Hand-over after the visit: commercial robot vacuum cleaner

The customer makes cleaning equipment, including docks, battery packs and trolleys. It wants a robot vacuum cleaner for hotels and offices, where night staff are short. It would build 10,000 a year.

It must clean dry hard floors and short-pile carpet, at night with the lights off, at 0.25 m/s or more. It should sweep at least 230 mm in one pass and reach within 20 mm of a room corner on one side. It meets ramps of 1 in 12, door strips of 6 mm, open stairs and the customer's magnetic boundary strips.

Limits: 400 x 400 mm in plan with everything that sticks out, 200 mm high, 7.5 kg. One person carries it, so the handhold must take three times the robot's weight. People will also put a foot on the lid over the dirt (150 N) and kick the front (200 N).

It runs 1.75 hours on a charge, holds 1.2 litres of dirt and filters its exhaust to H13. Cleaners must change filter, floor brushes and batteries without opening the body. Commercial vacuum safety to IEC 60335-2-69 applies.

It has to fit:
- the customer's pack: 14.68 V, 75 Wh, 5 A continuous, 10 A peak, 72 x 76.6 x 38.5 mm, 475 g;
- its dock: 20 V on two sprung contacts on the robot's centreline, 44 and 75 mm above the floor;
- its trolley's 35 mm suction hose, which empties the dirt container.

The works has a tool room, presses, welding, casting, machining, plastics and rubber moulding, painting and electronics assembly. It buys regularly from makers of motors, bearings, glass, textiles, forgings, extrusions, fasteners and packaging.

## Design

**Corners decide the outline**

The corner target comes first. A round body can turn in its own width, but at 385 mm, about the largest that leaves room for a side brush, it stands 192 x 0.414 = 80 mm off a corner. A flat front with 34 mm corner radii stands 14 mm off. So I choose a D: 343 mm square, with a round rear half. A side brush at the right front corner has its axis 58 mm from the room's corner and reaches 48 mm, which leaves about 10 mm. The price is turning room: the front corners swing 233 mm about the axle's middle, so the robot needs 466 mm to turn on the spot.

The flat front also leaves room for a wide main brush, 70 mm ahead of the body's centre. Its strips are 258 mm long in a 280 mm chamber.

Finding its way in the dark rules out a camera alone, so I use a turning laser head. Its beam runs 159 mm above the floor, through a 7.5 mm gap between deck and turret. Four posts and a wire duct cross the gap and hide about 9 degrees each. The turret's top is at 175 mm, while the bumper ends at 155 mm. Furniture with a gap between those heights can catch the turret with no switch to feel it, and the beam passes under any edge above 159 mm, so the map misses it too. That stays open: before release the turret needs a contact switch of its own.

**Energy and the stack behind the axle**

With the blower at its rated speed I budget 86 W on average. One pack would last 52 minutes, and with every drive at its rating the robot draws 110 W, or 7.5 A, more than a pack's 5 A. Two packs give 150 / 86 = 1.74 h, about 20 seconds short, with nothing in hand for ageing. Packs aged to 80% allow 0.8 x 150 / 1.75 = 68.6 W, so the controller slows the blower, on carpet as well as hard floors, and holds the average at 68 W. The blower's rated 4.2 A make 62 W, and its power goes with the cube of its speed, so giving up 18 W takes it from 19,000 to about 17,000 rpm.

The packs lie behind the axle, with the power board, the blower and then the scanner above them. Each pack has its own fuse, ideal diode and charger, so neither feeds the other. The chassis is flame-retardant PBT with 30% glass, and a 1.5 mm galvanised steel cover shuts the battery bay.

**Keeping the wheels on the floor**

On a 1 in 12 ramp the 64 N robot needs 5.3 N. Allowing 6.4 N for carpet and 3 N for the main brush makes about 15 N. Each wheel is 82 mm across and rated at 0.8 N m, so it pushes 0.8 / 0.041 = 19.5 N. An 8 W brushless motor at 3,400 rpm drives it through three spur stages, 48:13, 50:14 and 52:14, together 49:1. That gives 69 rpm, or 0.30 m/s.

Rigid wheels would lose grip whenever a roller rides up a strip. I make each gearcase a swing arm instead. Its spring, stretched from 60 to 109 mm, pulls 16 N at 85 mm above the pivot; the wheel is 60.5 mm ahead of it, so the floor feels 16 x 85 / 60.5 = 22 N. Forward thrust acts 19 mm below the pivot and lifts the arm a little, so at a friction of 0.5 the two wheels hold about 19 N, enough for the ramp. At full drop, 29 mm lower, the spring has only 3.5 N left, so a wheel in a hole pulls weakly.

A stall at 2 N m puts 2 / 0.0208 = 96 N on the last mesh. With 7 mm of face and module 0.8, that is about 43 MPa in the acetal wheel and 50 MPa in the nylon pinion. Damp PA6 yields at about 45 MPa, so the pinion fails this sum. It must get a stronger material, or the motor a lower limit than 2 A, and then a life test with repeated stalls. The motor pinion is brass. The cases are zinc, die-cast and then bored, so that bearings and gear pins sit in machined seats.

**Brush, air and dirt**

A 15 W motor turns the main brush at 1,800 rpm through a toothed belt, 16:48. The belt spans 46 mm between shafts, which would take a train of gears. Bristles wipe 1 mm into a hard floor and blades 0.7 mm. A floating deck would follow carpet better, but it needs a moving air joint and a moving drive, so mine is fixed.

The bin lifts out upward, since the packs and the blower fill the rear. Its front leans 15 degrees, so that lowering it presses it against foam at both ports. Inside it measures about 199 x 69 x 124 mm, or 1.7 l; the filter, its dead space and the lid's fittings leave 1.4 l. Only 0.9 l of that lies below the inlet. The H13 medium has 32 pleats: 64 x 14.6 x 53 mm is about 500 cm². A 70 mm impeller draws air through it; I estimate 12 l/s at the nozzle at 19,000 rpm, and so 12 x 17 / 19 = 10.7 l/s at the slower 17,000 rpm. The lid has a port for the trolley's 35 mm hose. It clips on at its two ends only, so between them the suction has to help close its gasket.

**Feet, kicks and hands**

A push on the outlined place opens the sprung bin cover through a bought push-push latch. Under a foot the cover turns 0.9 degrees past shut onto two stops in the tray, and when it bends 0.1 mm more, two ribs land on the bin's lid. Tray and bin then share the load, so the hinge takes only part of it.

The bumper floats 3.5 mm back and 2.2 mm to either side, and works six switches. At 0.3 m/s the robot carries 0.5 x 6.5 x 0.3² = 0.29 J, while the four springs take about 5 N x 3.5 mm = 0.017 J. It therefore meets its stops at full speed. Stiffer springs would need a harder touch to switch, so I put 14 ribs behind the front wall to take the blow and the kick.

The grip is a notch 116 mm wide in the front top panel. Its 3.5 mm lip, loaded with all 190 N at the edge, sees 6 x 190 x 17 / (112 x 3.5²) = 14 MPa. Four screws hold it to the front cover, and four more hold that cover to the body.

**Making it**

At 10,000 a year moulds suit nearly every plastic piece. Outer shells are PC-ABS; frames and ducts that must stay flat are glass-filled PBT, and blower parts and wheels are glass-filled nylon. Walls are mostly 2 to 3.6 mm with draft, and slides form the grooved walls and the side openings. Sliding and toothed parts are mainly acetal. The brush core is one extruded aluminium section with slots for its strips. Gaskets are die-cut foam; the battery cover and the blower's motor plate are stamped. Motors, bearings, belts, latch, sensors and packs are bought.

Looms run along both sides, above the wheel carriers and outside the dirty air. Each wheel's lead is gripped ahead of its slack, so that the arm's swing does not reach the plug.

The chassis takes sensors first, then wheel modules, brush deck, boards, bin well and blower. The top goes on, and the front slides on last, so the main board stays open for plugging. Bin and cover follow; brushes, rollers and packs go in from below. The brush guard unsnaps, one screw frees the side brush and four free the battery cover. A wheel module comes out only from inside, with the shells off. I accept that for a smaller opening in the floor, since the motor lies beside it.

**Check against the brief**

- Plan 400 x 400 mm: met, about 351 mm each way over the side brush, and 351 + 25 = 376 mm long with the larger bin that the dirt needs. Height 200 mm: met, 175 mm.
- Mass 7.5 kg: met, 6.5 kg, and at most 6.5 x 368 / 343 = 7.0 kg with the longer body.
- Speed 0.25 m/s: met, 0.30 m/s. Ramp: on paper about 19 N of grip for the 15 N needed, at an assumed friction; to be tested, with the changes of slope.
- Sweep 230 mm: met, 258 mm. Corner 20 mm: met on the right, about 10 mm with the body against both walls.
- Run time 1.75 h: met on paper with the blower slowed, 0.8 x 150 / 68 = 1.76 h with packs aged to 80% and 150 / 68 = 2.2 h with new ones.
- Dirt 1.2 l: missed. 1.4 l is free, but filling above the inlet is to be tested. Dirt that lies level reaches the inlet at 0.9 l, so on paper 0.3 l is missing. Before release bin and body must become 25 mm longer, which adds 199 x 25 x 74 mm = 0.37 l between the bin's floor and the inlet; the robot then needs about 505 mm to turn on the spot. Still to be worked out are the new places of all that lies ahead of the bin, the longer bin cover and looms, and the weight that is left on the wheels.
- H13: the medium is; leakage round it is to be tested, as is pick-up on both floors with the blower slowed.
- Door strips: not met yet. Ramped roller caps lead over them, but the side brush's hub stands 4.6 mm above the floor, and behind the main brush the guard stands 4 mm above it and its rubber lip lower still, so a 6 mm strip can catch at both places. Hub and guard edge must be raised or ramped, then tested.
- Stairs and boundary strips: eight drop sensors and two magnetic sensors; to be tested.
- Darkness: met, the laser brings its own light.
- Handhold, foot and kick: load paths as above; to be tested, the handhold at 3 x 7.0 x 9.81 = 206 N for the longer body.
- Packs: two of 72 x 76.6 mm fit the 148 x 78 mm bay; their terminal block is assumed and must be asked of the customer. Dock: met, 5 mm high contacts on the centreline at 43.75 and 75.25 mm for 44 and 75 mm. Hose: the port narrows by 0.3 mm below its mouth, to leave the mould. A 35 mm mouth would leave 34.7 mm, too tight for a 35 mm hose end, so the mouth is 35.6 mm and leaves 35.3 mm, with a plug to match; the fit is to be tested.
- Filter, brushes and packs changed with the body shut: met.
- IEC 60335-2-69: to be tested.
- 10,000 a year: the processes chosen suit it, but the output isn't shown; mould cycles and assembly time are to be worked out.

The model doesn't have the longer bin and body yet, nor the turret's switch, the cure for the nylon pinion, or the changed guard edge and side brush hub.

design.py (build123d, millimetres) builds the pieces and their assembly, and ends with product, the parts list, where each made piece names the folder of its shop programs. Its other words: bodies: what moves as one, the first standing still; joins: how the copies of a body hold; joints: a tree, each at 0 in the pose drawn; stops: copies that meet at the end of a range; couples: gears, screws, belts and cables; followers: pushed along until they touch; rolls: how it runs on the floor; springs: their two ends; cables: drawn only; order: each copy with the way it comes from, and how far; show: about six seconds of the product at work; along: threaded on before the wire is fixed; window: a spring in windows of both bodies; limbs: a latch, tab or flap that bends as part of its piece; yearly: how many are made in a year; spec: the ratings, loads, sizes and flows of such a product; drives: what moves each axis; tools: tool points with their payload. Part 1 of 4:

FILE: design.py
"""D-shaped commercial robot vacuum. The front is -y, the robot's left is +x."""

import math

from build123d import *


SIDES = (1, -1)  # left, right
HANDS = {1: "left", -1: "right"}

# ---- Moulding and screw standards
DRAFT, DEEP, CAST = 1.0, 0.6, 2.0  # degrees on short and on tall walls, and on die castings
WALL, SHELL, THIN, RIB = 3.2, 3.6, 2.5, 1.6
BOSS, PILOT, ZINC_PILOT, CLEAR = 6.6, 2.3, 2.6, 3.3  # for 2.9 mm thread-forming screws
SMALL_BOSS, SMALL_PILOT, FILLED_PILOT = 5, 1.7, 1.8  # for 2.2 mm ones; the wider pilot in glass-filled plastic
EAR, WELL, WELL_BORE, LEAD_IN = 8, 12, 8, 0.4
PLAY, BOND, PRESS = 0.2, 0.04, 0.09  # on a diameter: running, glued, pressed in plastic
SNUG, SEAT, PINNED = 0.04, 0.01, 0.03  # tight on a diameter: grooved pins and small keyed seats in plastic, bearings in zinc, pins in zinc

# ---- Skin
HALF, DECK, SEAM, SKIRT, UNDER = 171.5, 155, 93, 16, 8
LOWER_BARREL = ((166, SKIRT), (169.7, 55), (HALF, SEAM))  # radius, height
UPPER_BARREL = ((HALF, SEAM), (166.9, 126), (155.5, DECK))
SHOULDER, RIM = 152.7, 154.5  # the top edge is rounded from this height to this radius
PANEL = 151.8  # radius and half width of the top panels
GROOVES = [28 + 10.5 * k for k in range(12)]
GROOVE_R, GROOVE_DEEP = 4, 0.9
CHANNEL, CHANNEL_DEEP, TONGUE = 84, 1.8, 2.8  # recessed band under the level seam
RAMP, NOSE_RAMP = ((118, UNDER), (172, 35)), ((-148.5, UNDER), (-156, 16))  # y, z
SPLIT, GAP = -85, 4  # upright seam behind the bumper
CORNER, WING_TAPER = 34, 1.2  # the wings lean in by this angle to leave the mould
NOTCH_W, NOTCH_Y = 116, -114
FLOOR, COAMING = UNDER + WALL, 19
NOSE_X, NOSE_Y, NOSE_R = 159, -155, 22  # chassis inside the bumper
TRAY, TRAY_T, TRAY_BACK, PLATE = 126, 3, 43.5, DECK - THIN
COVER_TOP, COVER_BACK = 115, -85.5  # front cover
VENT_W, VENT_PITCH, VENTS, VENT_ROWS = 12, 14, 7, ((79, 82), (85.8, 92.6))
CONTACT_Z, CONTACT_W, CONTACT_H, CONTACT_T = (75.25, 43.75), 30, 5, 0.76
CONTACT_LEG, CONTACT_TAB, TAB_TURN = 4.7, 2.5, 50  # depth at which the tabs are turned over, their length and angle
WALL_EYE, WALL_EYE_D = (-41, 46), 10  # y, z on the right flank

# ---- Bumper
TRAVEL, SWAY = 3.5, 2.2  # it floats rearward and to either side
SPRING_SEATS = [(s * 58, z) for z in (56, 103) for s in SIDES]  # x, z
BUSH_D, BUSH_L, BUSH_FLANGE, BUSH_T = 6, 3.2, 15, 1.6
KEEPERS, KEEPER_Z, KEEPER_W = [(s * 102, -151) for s in SIDES], 20.4, 16.8  # its lower lugs float on bushes, under this height
PEG_Y, PEG_D, SLIDER_X, SLIDER_Y, SLIDER_T = -144.5, 10, 52, (-157, -136), 3  # a peg of its top panel runs in the slider
SLIDER_BUSHES, CENTRING_AT = [(s * 42, -146) for s in SIDES], (13, -147)
PANEL_SCREWS, LUG_Z = [(s * x, -144) for s in SIDES for x in (76, 138)], 141
FINGER_X, FINGER_TIP, FINGER_W, FINGER_T = 122, -150, 7, 2.4  # fingers work the bumper's front switches
LOW_FINGERS = [(s * 68.5, 30) for s in SIDES]  # x, z
STOPS, STOP_H = [(20, 31), (57, 31), (80, 31), (124, 31), (30, 76), (108, 76), (108, 106)], 10  # x, z of the ribs that stop it
WING_SWITCH_Y, WING_RIBS, WING_RIB_T = -100, (54, 109.3), 1.6  # ribs in the wings stop it sideways, the upper ones work switches

# ---- Bin cover, its latch, and the grip
LID_BACK, LID_EDGE, LID_T, LID_OPEN = 41, 128, 3, 90
LID_OVER, LID_FEET = 0.9, (-59, -11)  # degrees past shut that trip the latch; y of the ribs that land on the bin under a foot, either side of its plug
HINGE_Y, HINGE_Z, POST_X, BLOCK_X, BLOCK_W, HINGE_PIN, HINGE_BORE = 32, 148.5, 114, 122.3, 12, 3, 3.3  # the bore passes the pin's ridges
BLOCK_SCREWS, BLOCK_Z, BLOCK_T, HEEL, HINGE_PIN_X, HINGE_PIN_L = (16, 4), 144.5, 3.4, 9, 106, 35
COIL_R, COIL_WIRE, COIL_TURNS, COIL_PITCH, COIL_X, COIL_LEG = 3, 1, 11.25, 1.05, 135.4, 18
KEEPER_X, KEEPER = 142.4, 4  # a rib beyond each coil keeps it on its pin; how far it reaches round the pin
PAD_BACK, PAD_R, PAD_LINE, PAD_LINE_DEEP = -43, 16, 1.2, 0.6  # a groove outlines the place to push
LATCH_Y, LATCH, LATCH_EAR, LATCH_TURN = -76, (12, 10), 12, 25  # push-push latch in the tray
JAW_PIVOT, CATCH_Z, STRIKE_Z = (-3.5, 5), 11.5, 144.5  # the first two from the latch's middle and the tray
LID_MAGNET = (-140, -30, 128)
GRIP_X, GRIP_Y, GRIP_TOP, GRIP_LIP = 62, (-134, COVER_BACK), PLATE - 0.3, 3.5
GRIP_SCREWS, GRIP_FLANGE = [(s * 66, y) for s in SIDES for y in (-126, -98)], 3.5

# ---- Deck, turret and keys
DECK_FRONT, TOP = 42.5, 175
SCAN_Y, SCAN_HOLE = 98, 62
TURRET_X, TURRET_Y, TURRET_R = 56, (-52, 57), (22, 50)  # about the scanner; front and rear corners
BAND_Z, BAND_FLOOR, BAND_WALL = (162.5, 165, 169.5), 1.8, 4.2
COLUMNS = [(sx * 30.5, sy * 30.5) for sx in SIDES for sy in SIDES]
DUCT_Y, DUCT_D = 42, 4.4  # the light board's lead and its plug come up behind the scanner
LIGHT_PLUG, LIGHT_MOUTH = (-11, DUCT_Y), 4.6
KEYS, KEY_PANEL, KEY_PANEL_T, KEY_PITCH, KEY_D, KEY_HOLE = (91, 84), 50, 1, 19.5, 8, 8.6
KEY_BOARD, KEY_CORNER, KEY_BOARD_Z, KEY_SCREWS = (34, 58), 11, 144, [(-12.5, 0), (12.5, 0)]  # one corner is cut off to stay under the deck
DECK_SCREWS, DECK_BOSS = [(s * x, y) for s in SIDES for x, y in ((128, 58), (22, 143))], 144

# ---- Scanner
SCAN_Z, SCAN_BELT_Z, SCAN_TOP = 139.5, 6.7, 9  # underside of its base; heights above that
SCAN_PULLEYS, SCAN_CORD, SCAN_APART = (58, 10), 2, 46.3
HEAD_SCREWS, HEAD_PLATE, SLIP_RING, BEAM_Z, SCAN_SCREWS = [(-13.4, 0), (13.4, 0)], 1.6, 12.4, 159, 8.5
INDEX_R, INDEX_TEETH, INDEX_TOP, FORK = 21, 15, 6.2, (7, 4)  # ring of teeth on the base, and the head's light barrier that straddles it

# ---- Wheel modules
AXLE_Y, AXLE_Z, WHEEL_X, WHEEL_W, RIM_R, SPOKES, TREADS = 7.5, 41, 141, 18, 37, 8, 24
PIVOT_Y, PIVOT_D, DROP = 68, 4, 26  # the pivot lies at the height of the coaming
CASE_X, CASE_IN, CASE_OUT, CASE_WALL = 120, -11, 10.7, 2  # parting of the gearcase, its faces from there
STAGES = ((0.8, 52, 14), (0.6, 50, 14), (0.5, 48, 13))  # module, wheel, pinion, from the axle to the motor; all spur
FACES = ((1.1, 8.1), (-4.4, 0.6), (-8.4, -4.9))  # each stage's wheel, from the parting
JOURNAL, PINION_Z = FACES[0][1] + 1, (FACES[2][0] - 0.4, FACES[2][1] + 0.3)  # the axle's collar meets the outer bearing; ends of the motor's pinion
PIVOT = (PIVOT_Y - AXLE_Y, COAMING - AXLE_Z)
SHIFT, BACKLASH, TRAIN_ANGLE, GEAR_PIN = 0.3, 0.1, 10, 3
GATE_R, OUTPUT_GATE_R, GATE_PAD = 4.6, 6.6, 2.4  # a gear is gated on a pad beside its hub, off the faces that seat or run
CASE_EARS, CASE_WELL = [(-28, -6), (8, 27.8), (44, 28.6)], (40, -17)  # from the axle
LEVER_T, LEVER_FOOT, LEVER_BACK, HOOK_Y, HOOK_Z, ANCHOR_Y = 4, (62, 66), 87, 81, 104, -28
BAY_X, BAY_Y, ROOF = (107.5, 132.2, 152), (-38.5, 53, 89.5), 88  # inside of a wheel carrier
CARRIER_SCREWS, CARRIER_BOSS = [(102, 33), (137.7, 58.5), (120, 95)], (146, 5, 97)
CAP_SCREWS = [(102, PIVOT_Y - 20), (102, PIVOT_Y + 20)]
FENCE_X, FENCES, FENCE_TOP, LOOM_GRIP = 111.3, ((-30, -16), (4, 18)), 116, 2.9  # keep the looms off the spring
AXLE_D, AXLE_TAIL, AXLE_FLAT, COLLAR = 8, 6, 3.1, 10.5
AXLE_STEPS = (-13.5, -8.5, -1, 0, 5, 15.9)  # tail, gear seat, collar, journal, hub seat, end
AXLE_HOLE, AXLE_THREAD, DRIVE_SHAFT, DRIVE_SCREWS = 11, 8.5, 2.5, 8.5
HUB_END, END_FLOAT = AXLE_STEPS[-1], 0.3  # the hub's washer seats on the steel; room behind the tail bearing
B686, B688, B6804 = (6, 8.2, 13, 5), (8, 10.6, 16, 5), (20, 23.8, 32, 7)  # bore, inner ring, outside, width
ROLLER_D, ROLLER_W, ROLLER_PIN, ROLLER_EAR = 24, 10, 3, 18.2
SKID_L, SKID_W, SKID_Z, SKID_LAND = 46, 17.2, 2.5, 12  # a roller's cap is a ramp that leads sills under it
ROLLERS = [(s * x, y) for x, y in ((88, 110.5), (36, -125)) for s in SIDES]

# ---- Brushes
BRUSH_Y, BRUSH_Z, BRUSH_R, TUNNEL_R, TUNNEL_T = -70, 23, 24, 25, 2.4
TUNNEL_X, MOUTH = (-148, 132), 24.2  # 280 mm cleaning width
CAP_R, CAP_END, BELT_HOLE = 8.55, -153.8, (154, 16)  # the idle bearing's cap; end and half width of the floor's opening for the belt case
NOZZLE_SCREWS = [(x, BRUSH_Y - 30.4) for x in (-94, 0, 56)]
END_SCREWS = [(-156, -54), (140, -46.6)]  # hold the nozzle's rear edge down against the bin's gasket
CORE_X, CORE_D, CORE_HEX, END_D, DOG_HEX, DOG_CROWN, SPIGOT_L = (-139.5, 119), 24, 12, 30, 14, 11.7, 12
STRIP_FOOT, STRIP_NECK, STRIP_R, STRIP_PLAY = 5, 2.4, (8.7, 10.5), 0.4  # the play takes the scatter of two extrusions
BLADE_TIP, BRISTLE_TIP = (BRUSH_R - 0.3, 0.5), (BRUSH_R, 1.8)  # radius and half width; they wipe 0.7 and 1 mm into a hard floor
BELT_PITCH, BELT_TEETH, BELT_W, PULLEYS, BELT_APART, BELT_ANGLE = 2, 79, 6, (48, 16), 45.85, 143  # GT2
BELT_X, BELT_IN, BELT_OUT, SPINDLE_X = 143.4, -9, 8.5, 137.9  # parting of the belt case, its faces; the axle's collar
BELT_EARS, BELT_EAR_R, BRUSH_SHAFT, BRUSH_SCREWS, BELT_SET = (96, 68), 29.8, 3.2, 8, 0.5  # degrees about the brush
BELT_PLANE, CORE_L = SPINDLE_X + 4.6, CORE_X[1] - CORE_X[0]
GUARD_X, GUARD_SLOT, GUARD_HOOKS, GUARD_HEEL, LIP = (-156, 133), 19.2, (-143, 125), ((20, 4), (26.5, 6.6)), (262, 10, 1.5)
SIDE_BRUSH, ARMS, ARM_R, ARM_TURN, ARM_DIP = (-130, -131), 5, 48, 190, 13
DOME_D, DOME_Z, TUFT_D, TUFT_ROOT, TUFT_HELD, SIDE_SCREWS = 29, 21, 2.2, (5, 8), 8, 8.5
SIDE_SHAFT, SIDE_SHAFT_L, SIDE_FLOOR = 4, 12, 1.6  # the hub is screwed to the shaft's end

# ---- Air path
WEDGE, WELL_X, WELL_Y, WELL_T = 15, 103.8, (-35, 25.5), 2  # the bin well at the floor; its front leans by the wedge angle
BIN_GAP, BIN_T, BIN_TOP, FOAM, SQUEEZED = 0.8, 2.2, 139, 4, 2.7
LID_SEAL, LID_TONGUE, BIN_RIM, CLIP_Y, CLIP_W, CLIP_LUG = 2, 3, BIN_TOP - 1.4, -20, 16, 1  # the lid's gasket is squeezed by 30%; a clip at each end holds it
CLIP_SPAN, CLIP_NECK = 44, 4  # a clip's barb sits on a strap, which bows outward between two necks
FLAP, FLAP_HELD, FLAP_OPEN, PRE_FILTER_T = (50, 32, 0.8), 8, 50, 5  # the inlet's flap, the width of its glued edge, how far the air lifts it
WELL_PEGS, WELL_HOLE, WELL_SLOT = [(s * 70, -5) for s in SIDES], 3.7, 0.5  # one peg stands in a hole, the other in a slot with this much room either way
BIN_GATE, WELL_GATE, RELIEF_D, RELIEF = (0, -5), (0, -14), 7, 0.6  # bin and well each stand on a floor that is recessed under their sprue
INLET, OUTLET, SEAL_W = (20, 89, 107), (52, 97, 115), 5.5  # half width, from z, to z
RISER_X, RISER_Y, RISER_Z = 27, (-85, -54.5), (54, 115)
FILTER_X, FILTER_Y, FILTER_Z, FILTER_FINS, PLEATS, PLEAT_DEEP = 68, (-8.7, 18.6), 81, (-45, 45), 32, 17
BIN_IN, BIN_FLOOR, FILTER_H = WELL_T + BIN_GAP, FLOOR + WELL_T, BIN_TOP - 0.2 - FILTER_Z  # BIN_IN: the bin's outside, in from the well's
GASKETS = {"inlet": (INLET[0], INLET[2] - INLET[1], SEAL_W, FOAM), "outlet": (OUTLET[0], OUTLET[2] - OUTLET[1], SEAL_W, FOAM),
           "filter": (FILTER_X - 5, FILTER_H - 16, 4.6, FOAM)}  # half width and height of the opening, web, thickness
PORT, PORT_D, FINGER_CUPS = (-62, -34), 35.6, [(12, -32), (52, -32)]  # the draft leaves 35.3 at the port's foot
BLOWER_Y, BLOWER_Z, SCROLL_H, SCROLL_R, EXIT_R = 92, 75, 18.5, (38.5, 50), 160
IMPELLER_D, EYE_D, VANES, VANE_H, IMPELLER_Z, BLOWER_SHAFT = 70, 36, 9, 10, 5.5, 5
BLOWER_HUB, BLOWER_THREAD, BALANCE_R, BALANCE_H = 7, 4, 23, 1.5  # hub height, M4 shaft end; a rim under the impeller is stock for balancing
IMPELLER_GATES = [(s * 5.6, 0) for s in SIDES]  # a pad for the gate, outside the shaft's collar, and its twin for balance
MOTOR_PLATE, MOTOR_PLATE_T, MOTOR_PILOT, PLATE_SCREW_R = 74, 2.28, 12.1, 31.5
BLOWER_SCREWS = [(s * x, y) for s in SIDES for x, y in ((56, -24), (48, 47))]
MOUNTS, GROMMET, GROMMET_LIP = [(s * 69, y) for s in SIDES for y in (-44, 10)], (6.2, 9, 13), 2
PLENUM_H, BLOWER_BOLTS, FOAM_T = 23.5, 12.5, (SCROLL_H - THIN) / 2

# ---- Electrics and body screws
PACK, PACK_Y, PACK_X, PACK_PAD, PACK_PAD_Y = (72, 76.6, 38.5), 71, 37.2, (60, 8, 3), 80
TERMINAL, TERMINAL_Y, SHROUD = (14, 7, 4), 58, (18, 11)  # a pack's terminal block, and the socket that it is pushed into
POWER_BOARD, POWER_Y, POWER_Z = (124, 36), 49, 58.6
POWER_SCREWS = [(s * PACK_X + way * 20, POWER_Y - way * 13) for s in SIDES for way in SIDES]
POWER_SOCKETS = {"left battery": (PACK_X + 11, 37), "right battery": (11 - PACK_X, 37), "dock": (0, 37), "charge": (13.5, 36)}
HATCH_X, HATCH_Y, HATCH_EAR, HATCH_T, HATCH_Z = 74, (32, 110), 9.4, 1.52, 12  # HATCH_Z: the packs stand here
HATCH_SCREWS = [(s * 83, y) for s in SIDES for y in (48, 72)]
PACK_ROOF, PACK_PAD_Z = HATCH_Z + PACK[2] + 1.3, HATCH_Z + PACK[2] + 0.7 * PACK_PAD[2]  # the pads are squeezed by 30%
BOARD, BOARD_Y, BOARD_Z, BOARD_T = (184, 58), -118, 72, 1.6
BOARD_SCREWS = [(s * x, y) for s in SIDES for x, y in ((84, -141), (72, -109))]
FRONT_POSTS, REAR_POSTS = [(s * 103, -129) for s in SIDES], [(s * 61, 125) for s in SIDES]
TRAY_SCREWS = [(s * 137, -74) for s in SIDES]
DROP_EYES = [(s * x, y, turn if s > 0 else 180 - turn) for s in SIDES for x, y, turn in ((55, -141, 90), (146, -107, 180), (106, 110, 270), (36, 120, 180))]
DROP_ARM, STRIP_SENSORS, SPEAKER = 11, [(s * 14, -142) for s in SIDES], (130, -131)
SWITCH_PEG, SWITCH_SCREW, SWITCH_HOLE, SWITCH_T, PLUNGER_X = (-4.15, 0), (4.15, 0), 2.3, 5.4, -1.5
SWITCH_FREE, SWITCH_STROKE, SWITCH_PUSH = 9.2, 3.3, 2.5  # the plunger's tip at rest, its whole stroke, and what is used of it; it switches at 0.8
LIGHT_BOARD_T, WASHER_T, PLUG_H, DROP_TOP, SWITCH_TAB, SLIP_Z = 1, 0.8, 8, 4.5, 5, (-11, 3)
WHEEL_MOTOR, BRUSH_MOTOR_SIZE, SIDE_MOTOR, BLOWER_MOTOR, SCAN_MOTOR = (28, 24), (27.7, 47), (25, 52), (42, 19), (24.4, 18.4)  # across, long
TAPPED, ANTENNA, HALL = 4, (0, -134), (12, 8, 3.5)
REAR_ROW, FRONT_ROW, SIDE_ROW = -95, -139, 86.5  # sockets on the main board
SOCKETS = {
    **{f"{HANDS[s]} {name}": (s * x, y) for s in SIDES for name, (x, y) in {
        "battery": (33, REAR_ROW - 1), "wheel": (51.5, REAR_ROW), "tail drop": (66.5, REAR_ROW), "rear drop": (76, REAR_ROW), "lift": (85, REAR_ROW),
        "side drop": (SIDE_ROW, -117), "bumper": (73, FRONT_ROW), "front drop": (46, FRONT_ROW), "strip": (14, FRONT_ROW)}.items()},
    "blower": (17.5, REAR_ROW - 1), "keys": (0, REAR_ROW), "charge": (-19, REAR_ROW), "brush": (SIDE_ROW, -107), "wall": (-SIDE_ROW, -107),
    "speaker": (SIDE_ROW, -127), "side brush": (-SIDE_ROW, -127), "cover": (-61, FRONT_ROW), "antenna": (31, FRONT_ROW)}
KEY_SOCKETS = {"loom": (0, -24), "motor": (-3, -12), "laser": (-3, 11), "light": (-3, 22)}  # under the key board, from its middle
PH_PITCH, XH_PITCH, VH_PITCH = 2, 2.5, 3.96  # JST plugs
LANE = 108.8  # x of the looms between bin well and wheel springs

# ---- Coil springs: wire, outside, active coils, free and fitted length
WHEEL_SPRING = (0.9, 8.2, 51, 60, HOOK_Y - ANCHOR_Y)
BUMPER_SPRING = (0.55, 10, 5, 14, 10)
CENTRING_SPRING = (0.5, 5, 9, 18, 14)


# ---- Outlines and features that many pieces share

def polar(r, angle, centre=(0, 0)):
    return centre[0] + r * math.cos(math.radians(angle)), centre[1] + r * math.sin(math.radians(angle))


def lean(height, angle=DEEP):
    return height * math.tan(math.radians(angle))


def mirrored(points):
    return [(s * p[0], *p[1:]) for s in SIDES for p in points]


def flat(edges):
    """The face inside a closed chain of edges, looking up."""
    face = Face(Wire(edges))
    return face if face.normal_at().Z > 0 else -face


def outline(*corners, r=0):
    """A polygon; a third number is that corner's own radius."""
    face = flat(Wire.make_polygon([c[:2] for c in corners]).edges())
    for c in corners:
        if radius := (c[2] if len(c) > 2 else r):
            face = face.fillet_2d(radius, [face.vertices().sort_by_distance(c[:2])[0]])
    return face


def rect(x0, x1, y0, y1, r=0):
    return outline((x0, y0), (x1, y0), (x1, y1), (x0, y1), r=r)


def box_plan(length, width, grow=0, r=1):
    return rect(-length / 2 - grow, length / 2 + grow, -width / 2 - grow, width / 2 + grow, r)


def discs(d, *centres):
    return [Face(Wire.make_circle(d / 2, Plane((*c[:2], 0)))) for c in centres or [(0, 0)]]


def wrapped(*circles):
    """The outline of a band drawn anticlockwise round circles (x, y, r)."""
    pairs = list(zip(circles, circles[1:] + circles[:1]))
    ways = [math.degrees(math.atan2(b[1] - a[1], b[0] - a[0]) - math.acos((a[2] - b[2]) / math.dist(a[:2], b[:2]))) for a, b in pairs]
    edges = []
    for (a, b), before, way in zip(pairs, ways[-1:] + ways, ways):
        edges.append(Edge.make_three_point_arc(*(polar(a[2], before + (way - before) % 360 * t, a) for t in (0, 0.5, 1))))
        edges.append(Edge.make_line(polar(a[2], way, a), polar(b[2], way, b)))
    return flat(edges)


def arch(y, z, r, foot):
    """A round-topped notch that opens a little toward its foot."""
    way = math.copysign(1, z - foot)
    left, right = polar(r, way * 178, (y, z)), polar(r, way * 2, (y, z))
    flare = lean(abs(left[1] - foot), 2)
    corners = [left, (left[0] - flare, foot), (right[0] + flare, foot), right]
    return flat([Edge.make_three_point_arc(right, (y, z + way * r), left), *(Edge.make_line(a, b) for a, b in zip(corners, corners[1:]))])


def hexagon(across):
    return outline(*(polar(across / math.sqrt(3), 60 * k) for k in range(6)))


def d_shape(d, to_flat, flats=1):
    return (discs(d)[0] & rect(-to_flat if flats == 2 else -d, to_flat, -d, d)).face()


def both_sides(faces):
    faces = faces if isinstance(faces, list) else [faces]
    return faces + [flat(f.mirror(Plane.YZ).outer_wire().edges()) for f in faces]


def prism(faces, z0, z1, draft=DRAFT, on=Plane.XY):
    """Solids that have these outlines at z0 and lean in by the draft on their way to z1."""
    solids = []
    for face in faces if isinstance(faces, list) else (faces.sketch if isinstance(faces, BuildSketch) else faces).faces():
        solid = Solid.extrude(Pos(0, 0, z0) * face, (0, 0, z1 - z0))
        if draft:
            walls = [f for f in solid.faces() if abs(f.normal_at().Z) < 0.5]
            solid = solid.draft(walls, Plane((0, 0, z0), z_dir=(0, 0, z1 - z0)), draft)
        solids.append(on.location * solid)
    return solids


def pad(faces, z0, z1, draft=DRAFT, on=Plane.XY, mode=Mode.ADD):
    """Extrudes outlines, with draft, onto the piece being built."""
    add(prism(faces, z0, z1, draft, on), mode=mode)


def pocket(faces, z0, z1, draft=DRAFT, on=Plane.XY):
    pad(faces, z0, z1, draft, on, Mode.SUBTRACT)


def trim(faces, z0, z1, draft=DRAFT, on=Plane.XY):
    pad(faces, z0, z1, draft, on, Mode.INTERSECT)


def turned(*corners):
    """A profile of (radius, height) corners, revolved about z."""
    return Solid.revolve(Plane.XZ.location * outline(*corners), 360, Axis.Z)


def holes(d, centres, mouth, floor, on=Plane.XY, lead=LEAD_IN, draft=0):
    """Bores with a lead-in at the mouth."""
    way = math.copysign(1, floor - mouth)
    pin = turned((0, mouth), (d / 2 + lead, mouth), (d / 2, mouth + way * lead), (d / 2 - lean(abs(floor - mouth), draft), floor), (0, floor))
    add([on.location * Pos(*c[:2]) * pin for c in centres], mode=Mode.SUBTRACT)


def pilots(centres, mouth, floor, on=Plane.XY):
    holes(PILOT, centres, mouth, floor, on, draft=DEEP)


def screw_holes(centres, z0, z1, d=CLEAR):
    pocket(discs(d, *centres), z0, z1, 0)


def bosses(centres, root, tip, floor=None, on=Plane.XY):
    """Screw bosses, cored down to the wall that they stand on, or to floor."""
    pad(discs(BOSS, *centres), tip, root, -DEEP, on)
    pilots(centres, tip, root if floor is None else floor, on)


def wells(centres, back, root, tip):
    """Hollow posts, open through the wall behind them, with a screw's seat at the tip."""
    seat = tip - math.copysign(THIN, tip - root)
    pad(discs(WELL, *centres), tip, root, -DEEP)
    pocket(discs(WELL_BORE, *centres), seat, back, -DEEP)
    screw_holes(centres, tip, seat)


def pillars(centres, back, root, tip, d=BOSS, long=9):
    """Tall screw bosses on hollow stems."""
    way = math.copysign(1, tip - root)
    pad(discs(10, *centres), tip - way * long, root, -DEEP)
    pad(discs(d, *centres), tip - way * long, tip, DEEP)
    pocket(discs(5.6, *centres), tip - way * (long + 2), back, -DEEP)
    pilots(centres, tip, tip - way * (long + 2))


def switch_seat(peg, screw, face, way):
    """A peg and a cored boss for a microswitch, which lies on the face and stands out from it that way."""
    pad(discs(SWITCH_HOLE - 0.1, peg), face, face + way * 3, 0)
    pad(discs(SMALL_BOSS, screw), face - way * 9.2, face - way, -DEEP)
    holes(FILLED_PILOT, [screw], face, face - way * 8.1, lead=0.3, draft=DEEP)


def across(x, y, z, way=1, turn=0):
    """A place whose z runs along the robot's x (way: 1 or -1), and whose x points rearward before the turn."""
    return Plane.YZ.location * Pos(y, z, x) * Rot(0, 0, turn) * Rot(90 - 90 * way, 0, 0)


FACING = Plane(origin=(0, 0, 0), x_dir=(1, 0, 0), z_dir=(0, -1, 0))  # x, z drawn; extruded toward the front, so depths are -y


# ---- The skin

def barrel(z):
    """Radius, and half width, of the wall at a height."""
    arc = Edge.make_three_point_arc(*(LOWER_BARREL if z <= SEAM else UPPER_BARREL))
    return arc.arc_center.X + math.sqrt(arc.radius ** 2 - (z - arc.arc_center.Y) ** 2)


def wall_line(z0, z1, inset=0):
    """The wall's section between two heights, as arcs."""
    stops = [z0, *(z for z in (SEAM, SHOULDER) if z0 < z < z1 and (z == SEAM or not inset)), z1]
    edges = [Edge.make_three_point_arc(*((barrel(z) - inset, z) for z in (a, (a + b) / 2, b))) for a, b in zip(stops, stops[1:])]
    if z1 == DECK and not inset:
        edges[-1] = Edge.make_tangent_arc(edges[-2] @ 1, edges[-2] % 1, (RIM, DECK))
    return edges


def wall_section(edges, before=(), after=(), grooves=(), axis=0):
    """The face between the axis and a wall line with the corners before and after it, less its grooves."""
    head, tail = [*map(Vector, before), edges[0] @ 0], [edges[-1] @ 1, *map(Vector, after)]
    corners = [*tail, Vector(axis, tail[-1].Y), Vector(axis, head[0].Y), *head]
    face = flat([*edges, *(Edge.make_line(a, b) for a, b in zip(corners, corners[1:]))])
    for z in grooves:
        tilt = math.degrees(math.atan(barrel(z - 0.5) - barrel(z + 0.5)))
        face -= discs(2 * GROOVE_R, polar(GROOVE_R - GROOVE_DEEP, tilt, (barrel(z), z)))[0]
    return face.face()


def hull(face, front=SPLIT - 1):
    """A section carried round the rear half circle and straight on to the front."""
    upright = Plane.XZ.location * face
    left = Solid.extrude(upright, (0, front, 0))
    return Solid.revolve(upright, 180, Axis.Z).fuse(left, left.mirror(Plane.YZ)).clean().solid()


def behind_seam():
    """Plan of all that lies behind the bumper gap; its ends are drafted for the side slides."""
    x, far = NOSE_X - 2, HALF + 10
    return outline((-far, SPLIT + lean(far - x, 2)), (-x, SPLIT), (x, SPLIT), (far, SPLIT + lean(far - x, 2)), (far, far), (-far, far))


def bow(face):
    """A section, drawn out from the corner's axis, carried round the bumper's plan and filled."""
    r, long = HALF - CORNER, HALF - CORNER + SPLIT - GAP
    x = HALF - lean(long, WING_TAPER) - CORNER
    start = Pos(x, -r) * Rot(0, 0, -90) * Pos(-r, 0) * Plane.XZ.location * face
    end = start.rotate(Axis((x, -r, 0), (0, 0, 1)), 90 - WING_TAPER)
    way = Vector(polar(long + 5, 90 - WING_TAPER))
    low, high = face.bounding_box().min.Y, face.bounding_box().max.Y
    middle = prism(outline((0, -r), (x, -r), (x + way.X, way.Y - r), (0, way.Y - r)), low, high, 0)
    left = Solid.revolve(start, 90 - WING_TAPER, Axis((x, -r, 0), (0, 0, 1))).fuse(Solid.extrude(start, (-x, 0, 0)), Solid.extrude(end, way), *middle).clean()
    return left.fuse(left.mirror(Plane.YZ)).clean().solid()


def nose(inset, back):
    """Plan of the chassis inside the bumper."""
    x, y, r = NOSE_X - inset, NOSE_Y + inset, NOSE_R - inset
    return outline((-x, y, r), (x, y, r), (x, back), (-x, back))


def ramp(lift):
    """Side view of what the rear ramp takes away."""
    (y0, z0), (y1, z1) = RAMP
    r = ((y1 - y0) ** 2 + (z1 - z0) ** 2) / (2 * (z1 - z0))
    end = polar(r - lift, -30, (y0, z0 + r))
    corners = [end, (end[0] + 10, end[1]), (end[0] + 10, 0), (y0, 0), (y0, z0 + lift)]
    return flat([Edge.make_three_point_arc(corners[-1], polar(r - lift, -60, (y0, z0 + r)), end), *(Edge.make_line(a, b) for a, b in zip(corners, corners[1:]))])


def nose_ramp(lift):
    """Side view of what the ramp under the nose takes away."""
    (y0, z0), (y1, z1) = NOSE_RAMP
    rise = lift * math.dist(*NOSE_RAMP) / (y0 - y1)
    return outline((y0 + (y0 - y1), z0 + rise - (z1 - z0)), (y1, z1 + rise), (y1, z0 + rise - (z1 - z0)))


def turret(inset=0):
    x, (y0, y1), (front, rear) = TURRET_X - inset, TURRET_Y, TURRET_R
    return outline((-x, y0 + inset, front - inset), (x, y0 + inset, front - inset), (x, y1 - inset, rear - inset), (-x, y1 - inset, rear - inset))


def push_pad(grow=0):
    x = NOTCH_W / 2 + grow
    return outline((-x, SPLIT - 2 + grow), (x, SPLIT - 2 + grow), (x, PAD_BACK + grow, PAD_R + grow), (-x, PAD_BACK + grow, PAD_R + grow))


# ---- Chassis and shells

def wheel_bay(grow=0):
    (x0, x1, x2), (y0, y1, y2) = BAY_X, BAY_Y
    return outline((x0 - grow, y0 - grow, 1 + grow), (x2 + grow, y0 - grow, 2 + grow), (x2 + grow, y1 + grow, 6 + grow), (x1 + grow, y1 + grow, 4 - grow),
                   (x1 + grow, y2 + grow, 10 + grow), (x0 - grow, y2 + grow, 1 + grow))


def roller_bay(grow=0):
    x, y = ROLLER_W / 2 + 0.8 + grow, ROLLER_D / 2 + 1.3 + grow
    return rect(-x, x, -y, y, 1 + grow)


def rear_openings():
    """Exhaust slots and the slots for the charge contacts' legs."""
    xs = [(k - (VENTS - 1) / 2) * VENT_PITCH for k in range(VENTS)]
    vents = [rect(x - VENT_W / 2, x + VENT_W / 2, z0, z1, 1) for x in xs for z0, z1 in VENT_ROWS]
    x = (CONTACT_W - CONTACT_T) / 2
    slots = [rect(s * x - 0.6, s * x + 0.6, z - CONTACT_H / 2 - 0.05, z + CONTACT_H / 2 + 0.05) for s in SIDES for z in CONTACT_Z]
    return prism(vents, -157, -HALF - 1, -DEEP, FACING) + prism(slots, -163, -HALF - 1, -DEEP, FACING)


def finger_holes():
    x = FINGER_W / 2 + SWAY + 0.6
    return prism([Pos(*p) * rect(-x, x, -FINGER_T, FINGER_T, 1) for p in LOW_FINGERS], -NOSE_Y - 4, -NOSE_Y + 4, -DEEP, FACING)


def front_wall(z):
    """y of the wall behind the bumper, which stands out furthest at the seam."""
    return NOSE_Y - lean(SEAM - UNDER - abs(z - SEAM))


def side_wall(z):
    """x of the wall inside a wing."""
    return NOSE_X + NOSE_Y - front_wall(z)


def spring_pegs(seats):
    """On the wall behind the bumper, they centre its springs."""
    return [peg for x, z in seats for peg in prism(discs(8.4, (x, z)), -front_wall(z) - 0.5, -front_wall(z) + 1.2, DRAFT, FACING)]


def keeper_bay(grow=0):
    x = KEEPER_W / 2 + SWAY + 0.6 + grow
    return [rect(at - x, at + x, NOSE_Y + (1 if grow else -4), y + BUSH_D + TRAVEL + 0.6 + grow, 1) for at, y in KEEPERS]


def roller_ears(grow=0):
    return [wrapped((x, y - ROLLER_EAR, HATCH_EAR / 2 + grow), (x, y + ROLLER_EAR, HATCH_EAR / 2 + grow)) for x, y in ROLLERS]


def wall_eye_hole():
    return prism(discs(WALL_EYE_D, WALL_EYE), -164, -HALF - 1, -DEEP, Plane.YZ)


def drop_screws():
    return [polar(DROP_ARM, turn, (x, y)) for x, y, turn in DROP_EYES]


def roller_screws():
    return [(x, y + s * ROLLER_EAR) for x, y in ROLLERS for s in SIDES]


def bumper_switch(x, z, hung):
    """A switch behind the bumper's finger at x; it hangs under the face at z, or lies on it."""
    y = FINGER_TIP + TRAVEL + SWITCH_FREE - SWITCH_PUSH
    return Pos(x - PLUNGER_X, y, z) * Rot(180, 0, 0) if hung else Pos(x + PLUNGER_X, y, z) * Rot(0, 0, 180)


def switch_holes(place):
    return [tuple((place * Pos(*p)).position)[:2] for p in (SWITCH_PEG, SWITCH_SCREW)]


HIGH_SWITCHES = [bumper_switch(s * FINGER_X, COVER_TOP - 3, True) for s in SIDES]
WING_SWITCHES = [Pos(s * (side_wall(WING_RIBS[1]) + SWAY + 0.2 - SWITCH_FREE), WING_SWITCH_Y, COVER_TOP - 3) * Rot(0, 0, 90 * s) * Rot(180, 0, 0) for s in SIDES]
LOW_SWITCHES = [bumper_switch(x, z - SWITCH_T / 2, False) for x, z in LOW_FINGERS]


def make_chassis():
    tongue, belt_face, roller_top = HALF - CHANNEL_DEEP, BELT_X + BELT_IN, ROLLER_D + 1.3
    ears = [wrapped((HATCH_X - 4, y, 0.5 * HATCH_EAR + 0.3), (x, y, 0.5 * HATCH_EAR + 0.3)) for x, y in HATCH_SCREWS if x > 0]
    hoods = [wrapped((HATCH_X - 4, y, 0.5 * HATCH_EAR + 2.6), (x, y, 0.5 * HATCH_EAR + 2.6)) for x, y in HATCH_SCREWS if x > 0]
    with BuildPart() as chassis:
        add(hull(wall_section(wall_line(SKIRT, CHANNEL), [(161.5, UNDER), (164.6, 11.6)], [(tongue, CHANNEL + 1.5), (tongue, SEAM + TONGUE)], GROOVES[:6])))
        trim(behind_seam(), 0, DECK, 0)
        pad(nose(0, SPLIT + 4), UNDER, SEAM, -DEEP)
        pocket(rect(-180, 180, SPLIT - 5, SPLIT + 4), SEAM, DECK, 0)
        pocket([ramp(0), nose_ramp(0)], -HALF, HALF, 0, Plane.YZ)
        with BuildPart(mode=Mode.SUBTRACT):  # the room inside
            add(hull(wall_section(wall_line(COAMING, CHANNEL, SHELL), [(160, FLOOR), (161.8, 13.6)], [(HALF - SHELL + 0.1, SEAM + 5)])))
            trim(rect(-180, 180, SPLIT + 3.5, 180), FLOOR, DECK, -DEEP)
            pad(nose(WALL, SPLIT + 7), FLOOR, SEAM + 5, -DEEP)
            pocket([ramp(WALL), nose_ramp(WALL)], -HALF, HALF, 0, Plane.YZ)
        # coamings round the openings in the floor
        with BuildSketch(mode=Mode.PRIVATE) as coamings:
            add(both_sides(wheel_bay(THIN)))
            add(both_sides(rect(141.5, 170, 28, 70)), mode=Mode.SUBTRACT)
            add([rect(-157.5, 157.5, BRUSH_Y - MOUTH - WALL, BRUSH_Y - MOUTH - 0.1), rect(-162, 162, BRUSH_Y + MOUTH + 0.1, BRUSH_Y + MOUTH + THIN)])
            add(rect(TUNNEL_X[0] - 2.8, belt_face - 0.1, BRUSH_Y - MOUTH - WALL, BRUSH_Y + MOUTH + THIN))  # shuts the suction chamber all round
            add(rect(CAP_END - THIN, TUNNEL_X[0], BRUSH_Y - CAP_R - 3, BRUSH_Y + CAP_R + 3))
        pad(coamings, FLOOR - 1, COAMING)
        with BuildSketch(mode=Mode.PRIVATE) as mouth:
            add(rect(TUNNEL_X[0] - 0.3, TUNNEL_X[1] - 0.2, BRUSH_Y - MOUTH + 0.12, BRUSH_Y + MOUTH - 0.12))
            add(rect(CAP_END, TUNNEL_X[0], BRUSH_Y - CAP_R - 0.6, BRUSH_Y + CAP_R + 0.6))
        pocket([*both_sides(wheel_bay()), *mouth.faces(), rect(belt_face - 0.1, BELT_HOLE[0], BRUSH_Y - BELT_HOLE[1], BRUSH_Y + BELT_HOLE[1])], UNDER, COAMING + 1, -DEEP)
        pocket(arch(BRUSH_Y, BRUSH_Z, 10.2, BRUSH_Z + 2), TUNNEL_X[1] - 1, belt_face + 1, 0, Plane.YZ)  # for the belt case's boss
        pad([rect(x - 1.2, x + 1.2, BRUSH_Y + s * (MOUTH - 1.4), BRUSH_Y + s * (MOUTH + 1)) for x in (GUARD_HOOKS[0] - 4.4, GUARD_HOOKS[1] + 4.4) for s in SIDES], UNDER, UNDER + 3, 0)  # locate the guard
        # wells for the rollers and bays for the bumper's lugs, all open below
        pad([Pos(*p) * roller_bay(THIN) for p in ROLLERS], FLOOR - 1, roller_top + THIN, DEEP)
        pad([Pos(*p) * rect(-10.4, 10.4, -4, 4, 1) for p in ROLLERS], FLOOR - 1, ROLLER_D / 2 + 4.2)
        pad(roller_ears(THIN), FLOOR - 1, HATCH_Z + THIN)
        pad(discs(BOSS, *roller_screws()), HATCH_Z + THIN - 1, 22.4)
        pad(keeper_bay(THIN), FLOOR - 1, KEEPER_Z + THIN)
        pad(discs(BOSS, *KEEPERS), KEEPER_Z + THIN - 1, KEEPER_Z + 11)
        pocket([ramp(0), nose_ramp(0)], -HALF, HALF, 0, Plane.YZ)
        pocket([Pos(*p) * roller_bay() for p in ROLLERS], UNDER, roller_top, DEEP)
        pocket(roller_ears(), UNDER, HATCH_Z)
        pocket(keeper_bay(), UNDER, KEEPER_Z)
        pilots(roller_screws(), HATCH_Z, 20.6)
        pilots(KEEPERS, KEEPER_Z, KEEPER_Z + 9.2)
        for x, y in ROLLERS:
            pocket(arch(y, ROLLER_D / 2, (ROLLER_PIN + PLAY) / 2, UNDER - 1), x - SKID_W / 2, x + SKID_W / 2, 0, Plane.YZ)
        for s in SIDES:
            pocket(discs(PIVOT_D + PLAY, (PIVOT_Y, COAMING)), s * (BAY_X[0] - 3), s * (BAY_X[1] + 3), 0, Plane.YZ)
        bosses([*mirrored(CARRIER_SCREWS + CAP_SCREWS), *NOZZLE_SCREWS, *END_SCREWS, *drop_screws()], FLOOR - 0.5, COAMING, FLOOR)
        pocket([Pos(x, y) * Rot(0, 0, turn) * rect(-5.2, 5.2, -3.7, 3.7, 0.6) for x, y, turn in DROP_EYES], UNDER, FLOOR + 1, -DRAFT)
        # battery bay, open below, with the power board's bosses and the blower's posts on its roof
        pad(rect(-HATCH_X - THIN, HATCH_X + THIN, HATCH_Y[0] - THIN, HATCH_Y[1] + THIN, 3 + THIN), FLOOR - 1, PACK_ROOF + 3, DEEP)
        pad(both_sides(hoods), FLOOR - 1, HATCH_Z + THIN)
        pad(discs(BOSS, *HATCH_SCREWS), HATCH_Z + THIN - 1, 22.4)
        pocket(rect(-HATCH_X, HATCH_X, *HATCH_Y, 3), UNDER, PACK_ROOF, DEEP)
        pocket(both_sides(ears), UNDER, HATCH_Z)
        pilots(HATCH_SCREWS, HATCH_Z, 20.6)
        pad(rect(-1, 1, HATCH_Y[0] + 8, HATCH_Y[1] - 8), PACK_ROOF + 0.5, PACK_ROOF - 12, DEEP)
        pocket(both_sides(Pos(PACK_X, TERMINAL_Y) * box_plan(*SHROUD, 0.5)), PACK_ROOF - 1, PACK_ROOF + 4, 0)
        pad([*discs(SMALL_BOSS, *POWER_SCREWS), Pos(0, POWER_Y - POWER_BOARD[1] / 2 + 1.5) * box_plan(16, RIB, r=0.5)], POWER_Z, PACK_ROOF + 2, -DEEP)
        holes(FILLED_PILOT, POWER_SCREWS, POWER_Z, POWER_Z - 5.6, lead=0.3, draft=DEEP)
        pocket(both_sides(Pos(PACK_X, PACK_PAD_Y) * box_plan(*PACK_PAD[:2], 0.4)), PACK_ROOF - 1, PACK_PAD_Z, 0)  # seats for the pads
        pillars([(x, BLOWER_Y + y) for x, y in MOUNTS], PACK_ROOF, PACK_ROOF + 2, BLOWER_Z + THIN + GROMMET_LIP, GROMMET[0], THIN + 2 * GROMMET_LIP)
        # dome for the side brush and its motor
        pad(discs(DOME_D + 2 * THIN, SIDE_BRUSH), FLOOR - 1, DOME_Z)
        pocket(discs(DOME_D, SIDE_BRUSH), UNDER, DOME_Z - 3)
        holes(7.2, [SIDE_BRUSH], DOME_Z, DOME_Z - 3)
        screw_holes([polar(SIDE_SCREWS, a, SIDE_BRUSH) for a in (0, 180)], DOME_Z - 3, DOME_Z)
        # loudspeaker ring and grille
        pad(discs(32, SPEAKER), FLOOR - 1, FLOOR + 3)
        pocket(discs(28.3, SPEAKER), FLOOR, FLOOR + 3, 0)
        pocket(discs(24, SPEAKER), FLOOR - 1, FLOOR, 0)
        pocket(discs(3, SPEAKER, *(polar(r, 360 * k / n, SPEAKER) for r, n in ((4.8, 6), (9.6, 12)) for k in range(n))), UNDER, FLOOR, 0)
        pad(discs(3.6, *WELL_PEGS), FLOOR - 1, FLOOR + WELL_T - 0.1, 3)
        pocket(discs(RELIEF_D, WELL_GATE), FLOOR, FLOOR - RELIEF)
        wells(FRONT_POSTS + REAR_POSTS, UNDER - 1, FLOOR - 1, SEAM)
        pillars(BOARD_SCREWS, UNDER - 1, FLOOR - 1, BOARD_Z)
        pad(both_sides(rect(21, 22.2, -112, -102)), BOARD_Z, FLOOR - 1, -DEEP)  # bear the board under its power sockets
        for place in LOW_SWITCHES:
            (peg, screw), face = switch_holes(place), place.position.Z
            pad([*discs(3.8, peg), *discs(SMALL_BOSS + 0.4, screw), rect(peg[0], screw[0], peg[1] - RIB / 2, peg[1] + RIB / 2)], face, FLOOR - 1, -DEEP)
            switch_seat(peg, screw, face, 1)
        add(spring_pegs(SPRING_SEATS[:2]))
        add(rear_openings() + finger_holes() + wall_eye_hole(), mode=Mode.SUBTRACT)
    return chassis.part


def hatch_corners():
    """Outline of the battery cover: x, y and corner radius."""
    x, (y0, y1), ear = HATCH_X - 0.4, HATCH_Y, HATCH_EAR / 2 - 0.1
    ears = [corner for at, y in HATCH_SCREWS if at > 0 for corner in ((x, y - ear, 0.8), (at + ear, y - ear, 4.5), (at + ear, y + ear, 4.5), (x, y + ear, 0.8))]
    left = [(x, y0 + 0.4, 3), *ears, (x, y1 - 0.4, 3)]
    return [*left, *((-u, v, r) for u, v, r in left[::-1])]


def make_battery_cover():
    """Steel, as a fire guard under the packs"""
    with BuildPart() as cover:
        with BuildSketch():
            add(outline(*hatch_corners()))
            with Locations(*HATCH_SCREWS):
                Circle(CLEAR / 2, mode=Mode.SUBTRACT)
        extrude(amount=HATCH_T)
    return cover.part


def make_pack_pad():
    """Holds a pack down on the battery cover"""
    with BuildPart() as foam:
        with BuildSketch():
            RectangleRounded(*PACK_PAD[:2], 1)
        extrude(amount=PACK_PAD[2])
    return foam.part


def hinge_bores():
    return [b for s in SIDES for b in prism(discs(HINGE_BORE, (HINGE_Y, HINGE_Z)), s * (POST_X - 3), s * (POST_X + 3), 0, Plane.YZ)]


def cheek(x, half, *head):
    """A web from the tray to its rear wall, under a head that is drawn about the hinge pin."""
    foot, back = TRAY - 1 - HINGE_Z, TRAY_BACK + 1 - HINGE_Y
    side = Pos(HINGE_Y, HINGE_Z) * outline((-12, foot), (back, foot), (back, -HEEL - 1), *head)
    return prism(side, x - half - 1, x + half + 1, 0, Plane.YZ)[0] & prism(rect(x - half, x + half, 0, HALF), TRAY - 1, DECK, DEEP)[0]


def latch_screws():
    return [(s * LATCH_EAR, LATCH_Y) for s in SIDES]


def key_board_plan(grow=0):
    x, y, cut = KEY_BOARD[0] / 2 + grow, KEY_BOARD[1] / 2 + grow, KEY_CORNER + 0.6 * grow
    return outline((-x, -y), (x, -y), (x, y - cut), (x - cut, y), (-x, y), r=3 + grow)


def front_opening():
    """The front cover and its two bosses slide in here."""
    notches = prism([rect(x - 5.5, x + 5.5, SPLIT - 10, SPLIT + 6) for x, _ in TRAY_SCREWS], COVER_TOP, TRAY - TRAY_T)
    return [prism(rect(-NOSE_X + 3, NOSE_X - 3, SPLIT - 10, SPLIT + 6), SEAM - 1, COVER_TOP + 0.3)[0].fuse(*notches).solid()]

def make_top_shell():
    under_tray, top_of_well = TRAY - TRAY_T, wedge_plan(WELL_T, TRAY + 1)
    with BuildPart() as shell:
        add(hull(wall_section(wall_line(SEAM, DECK), grooves=GROOVES[7:10])))
        for z in GROOVES[10:]:  # these two end at the bin cover
            tilt = math.degrees(math.atan(barrel(z - 0.5) - barrel(z + 0.5)))
            cutter = discs(2 * GROOVE_R, polar(GROOVE_R - GROOVE_DEEP, tilt, (barrel(z), z)))[0]
            add(Solid.revolve(Rot(0, 0, 17) * Plane.XZ.location * cutter, 146, Axis.Z), mode=Mode.SUBTRACT)
        trim(behind_seam(), SEAM - 1, TOP, DEEP)
        pocket(rect(-180, 180, SPLIT - 5, TRAY_BACK), TRAY, TOP, -DEEP)
        pocket(discs(2 * PANEL + 0.8), PLATE, TOP, 0)
        with BuildPart(mode=Mode.SUBTRACT):  # the room inside
            add(hull(wall_section(wall_line(SEAM + 3, PLATE - 3, SHELL), [(HALF - CHANNEL_DEEP + 0.2, SEAM), (HALF - CHANNEL_DEEP + 0.2, SEAM + 3)])))
            trim(rect(-180, 180, SPLIT + 3, 180), SEAM, DECK, DEEP)
            pocket(rect(-180, 180, SPLIT - 5, TRAY_BACK + 2.8), under_tray, TOP, -DEEP)
        add(front_opening(), mode=Mode.SUBTRACT)
        # tray under the bin cover
        pocket(top_of_well, under_tray - 1, TRAY + 1, 0)
        pad([rect(x - 10, x + 10, y, y + 2) for x in (-80, 80) for y in (wedge_y(0, under_tray) - 2.3, WELL_Y[1] + 1.5)], under_tray + 1, under_tray - 2.8)
        screw_holes(TRAY_SCREWS, TRAY, under_tray)
        wells(mirrored([CARRIER_BOSS[:2]]), TRAY + 1, under_tray + 1, CARRIER_BOSS[2])
        for s in SIDES:
            add(cheek(s * POST_X, 2, (3.34, -HEEL - 1), (3.2, 3.2, 3), (-2.6, 3.2, 3)))  # bears the hinge pin
            add(cheek(s * BLOCK_X, 1.6, (0, -HEEL - 1), (-0.05, -6.2), (-3.2, -6.2)))  # stops the hinge block's heel
        add(hinge_bores(), mode=Mode.SUBTRACT)
        stop = HINGE_Y + COIL_R + COIL_WIRE / 2
        pad(both_sides(rect(COIL_X - 8, COIL_X + 8, stop - 0.06, stop + 2.2)), TRAY - 1, HINGE_Z - 10.5, DEEP)  # for the springs' legs
        pad(both_sides(rect(124, 126.5, -62, -46)), TRAY - 1, DECK - LID_T - lean(HINGE_Y + 62, LID_OVER) - 0.02, DEEP)  # stop the cover just past shut
        pocket(Pos(0, LATCH_Y) * box_plan(*LATCH, 0.2), under_tray - 1, TRAY + 1, 0)
        pad(discs(BOSS, *latch_screws()), under_tray + 1, TRAY - 9.5)
        pilots(latch_screws(), TRAY, TRAY - 8)
        # plate under the deck
        with BuildSketch(mode=Mode.PRIVATE) as openings:
            with Locations((0, SCAN_Y)):
                add(scanner_plan(1.5))
                add(rect(-6, 6, 20, DUCT_Y + 6, 5))
            with Locations(KEYS):
                add(key_board_plan(1.5))
        pocket(openings, PLATE - 4, DECK, 0)
        wells(DECK_SCREWS, PLATE, PLATE - 2, DECK_BOSS - THIN)
        pillars(REAR_POSTS, PLATE, PLATE - 2, SEAM)
    return shell.part


def cover_room():
    return prism(nose(WALL - lean(SEAM - UNDER), COVER_BACK + 30), SEAM, COVER_TOP - 3, DEEP)


def cover_notches():
    """For the bumper's upper fingers, and for the switches that stand in its wings."""
    x = FINGER_W / 2 + SWAY + 0.8
    fingers = [rect(s * FINGER_X - x, s * FINGER_X + x, NOSE_Y - 3, NOSE_Y + 4) for s in SIDES]
    switches = both_sides(rect(NOSE_X - 4, NOSE_X + 3, WING_SWITCH_Y - 7.3, WING_SWITCH_Y + 7.3))
    return prism(fingers + switches, SEAM - 1, COVER_TOP - 3)


def centring_window(grow=0):
    """Half of the centring spring lies in the front cover, half in the slider."""
    (x, y), half = CENTRING_AT, CENTRING_SPRING[1] / 2 + 0.2 + grow
    return rect(x - grow, x + CENTRING_SPRING[4] + grow, y - half, y + half, grow)


def make_front_cover():
    """Shuts the main board in, carries grip and bumper, and slides on from the front"""
    with BuildPart() as cover:
        pad(nose(-lean(SEAM - UNDER), COVER_BACK), SEAM, COVER_TOP, DEEP)
        pad([rect(x - 9, x + 9, COVER_BACK - 5, y + 6, 4) for x, y in TRAY_SCREWS], COVER_TOP - 3, COVER_TOP, 0)
        add(cover_room() + cover_notches(), mode=Mode.SUBTRACT)
        pad(rect(-20, 20, COVER_BACK - 1, RISER_Y[0] + 0.5), COVER_TOP - 3, COVER_TOP, 0)  # backs the riser against the bin's gasket
        add(spring_pegs(SPRING_SEATS[2:]))
        pillars(FRONT_POSTS, COVER_TOP, COVER_TOP - 3, SEAM)
        bosses(TRAY_SCREWS, COVER_TOP, TRAY - TRAY_T)
        pad(discs(BOSS, *GRIP_SCREWS), COVER_TOP - 3, COVER_TOP - 9.5)
        pilots(GRIP_SCREWS, COVER_TOP, COVER_TOP - 8)
        pad([rect(-NOSE_X + 1, NOSE_X - 1, -113, -113 + RIB)] + both_sides(rect(40, 40 + RIB, NOSE_Y + 1, -90)), COVER_TOP - 2.5, COVER_TOP - 7)
        pad(discs(BOSS, *SLIDER_BUSHES), COVER_TOP - 3, COVER_TOP - 10.8)
        pilots(SLIDER_BUSHES, COVER_TOP, COVER_TOP - 9.2)
        pad(centring_window(2), COVER_TOP - 3, COVER_TOP - 4.7, 0)
        pocket(centring_window(), COVER_TOP, COVER_TOP - CENTRING_SPRING[1] / 2 - 0.2, 0)
        screw_holes(PANEL_SCREWS, COVER_TOP - 3, COVER_TOP, WELL_BORE)  # the driver reaches the bumper's top panel through these
        for place in HIGH_SWITCHES + WING_SWITCHES:
            switch_seat(*switch_holes(place), COVER_TOP - 3, -1)
    return cover.part


def finger_opening():
    return prism(rect(-NOTCH_W / 2 + 2, NOTCH_W / 2 - 2, NOTCH_Y, GRIP_Y[1] + 10, 8), PLATE - 6.3, DECK, -3)


def make_grip():
    y0, y1 = GRIP_Y
    with BuildPart() as grip:
        pad(rect(-GRIP_X, GRIP_X, y0, y1, 8), COVER_TOP, GRIP_TOP)
        pad(rect(-GRIP_X - EAR, GRIP_X + EAR, y0, y1, 4), COVER_TOP, COVER_TOP + GRIP_FLANGE)
        pocket(rect(-GRIP_X + 3, GRIP_X - 3, y0 + 3, y1 - 1.8, 7), COVER_TOP, GRIP_TOP - GRIP_LIP)
        add(finger_opening(), mode=Mode.SUBTRACT)
        lip = [edge for edge in grip.edges() if abs(edge.center().Z - GRIP_TOP + GRIP_LIP) < 0.01 and abs(edge.center().Y - NOTCH_Y) < 1 and abs(edge.center().X) < 1]
        fillet(lip, 1.5)
        screw_holes(GRIP_SCREWS, COVER_TOP + GRIP_FLANGE, COVER_TOP)
    return grip.part


def spring_seat(z):
    return front_wall(z) - BUMPER_SPRING[4] - 0.03


def keeper_windows():
    """At rest the springs hold a window's rear edge on its bush."""
    x = BUSH_D / 2 + SWAY + 0.2
    return [rect(at - x, at + x, y - BUSH_D / 2 - TRAVEL - 0.2, y + BUSH_D / 2, 1) for at, y in KEEPERS]


def wing_rib(z):
    """Its edge meets the wall where that turns the corner."""
    x, back = side_wall(z) + SWAY + lean(SPLIT - GAP - NOSE_Y - NOSE_R), GAP - SPLIT
    return prism(both_sides(rect(x, HALF, z - WING_RIB_T / 2, z + WING_RIB_T / 2)), back, HALF, -DEEP, FACING)


def bumper_bounds():
    """Top and bottom edges of the bumper, drafted toward the front."""
    return prism(rect(-200, 200, SKIRT, DECK), GAP - SPLIT, HALF + 5, 0.55, FACING)


def make_bumper():
    axis = HALF - CORNER
    with BuildPart() as bumper:
        add(bow(wall_section(wall_line(SKIRT + 5, DECK), [(barrel(SKIRT) - 1.6, SKIRT), (barrel(SKIRT) - 0.4, SKIRT + 1.8)], grooves=GROOVES, axis=axis)))
        add(bow(wall_section(wall_line(SKIRT - 2, DECK + 1, 3.4), axis=axis)), mode=Mode.SUBTRACT)
        add(bumper_bounds(), mode=Mode.INTERSECT)
        in_wall = bow(wall_section(wall_line(SKIRT, DECK, 2), axis=axis))
        add([rib & in_wall for z in WING_RIBS for rib in wing_rib(z)])
        for x, z in SPRING_SEATS:
            root = barrel(z) - 2.6
            pad([rect(x - 5.6, x + 5.6, z - 0.7, z + 0.7), rect(x - 0.7, x + 0.7, z - 5.6, z + 5.6)], root, -spring_seat(z), DRAFT, FACING)
            pad([rect(x - 4.2, x + 4.2, z - 0.6, z + 0.6), rect(x - 0.6, x + 0.6, z - 4.2, z + 4.2)], -spring_seat(z), -spring_seat(z) - 3, DRAFT, FACING)
        for x, z in mirrored(STOPS):
            pad(rect(x - 1, x + 1, z - STOP_H / 2, z + STOP_H / 2), barrel(z) - 2.2, TRAVEL - min(front_wall(z + s * STOP_H / 2) for s in SIDES), DEEP, FACING)
        for x, z in [*mirrored([(FINGER_X, COVER_TOP - 6)]), *LOW_FINGERS]:
            pad(rect(x - FINGER_W / 2, x + FINGER_W / 2, z - FINGER_T / 2, z + FINGER_T / 2), barrel(z) - 2.6, -FINGER_TIP, DEEP, FACING)
        for x, y in KEEPERS:
            lug = rect(x - KEEPER_W / 2, x + KEEPER_W / 2, KEEPER_Z - BUSH_L + 0.15, KEEPER_Z - 0.15)
            pad(lug, barrel(SKIRT) - 2, -y - BUSH_D, DEEP, FACING)
        pocket(keeper_windows(), SKIRT, KEEPER_Z + 1, 0)
        for x, y in PANEL_SCREWS:
            pad(rect(x - 7, x + 7, LUG_Z - THIN / 2, LUG_Z + THIN / 2), -y, barrel(LUG_Z) - 2.4, -DEEP, FACING)
            pad(rect(x - 7, x + 7, LUG_Z - THIN / 2, LUG_Z + THIN / 2), -y, -y - 4, DEEP, FACING)
            pocket(arch(x, y, CLEAR / 2, y + 5), LUG_Z - 3, LUG_Z + 3, 0)
    return bumper.part


def make_bumper_top():
    back, x = SPLIT - GAP, PANEL - lean(HALF - CORNER + SPLIT - GAP, WING_TAPER)
    with BuildPart() as top:
        with BuildSketch(mode=Mode.PRIVATE) as plan:
            r = CORNER - HALF + PANEL
            add(outline((-x, -PANEL, r), (x, -PANEL, r), (PANEL, back), (-PANEL, back)))
            add(outline((-NOTCH_W / 2 + 5, NOTCH_Y, 14), (NOTCH_W / 2 - 5, NOTCH_Y, 14), (NOTCH_W / 2 + 2, back + 1), (-NOTCH_W / 2 - 2, back + 1)), mode=Mode.SUBTRACT)
        pad(plan, PLATE, DECK, 0)
        fillet(top.faces().sort_by(Axis.Z)[-1].edges(), 0.8)
        pad([rect(-130, 130, y - RIB / 2, y + RIB / 2) for y in (-149.6, PANEL_SCREWS[0][1])], PLATE, PLATE - 9, DEEP)  # back the bumper's rim against a kick
        bosses(PANEL_SCREWS, PLATE, LUG_Z + THIN / 2 + 0.02)
        pad(discs(PEG_D, (0, PEG_Y)), COVER_TOP + 1, PLATE, -DEEP)  # runs in the slider
        pocket(discs(PEG_D - 2.6, (0, PEG_Y)), COVER_TOP + 1, PLATE, DEEP)
        pad(both_sides([rect(x, x + RIB, -136, back - 3) for x in (84, 112, 140)]), PLATE, PLATE - 4)
    return top.part
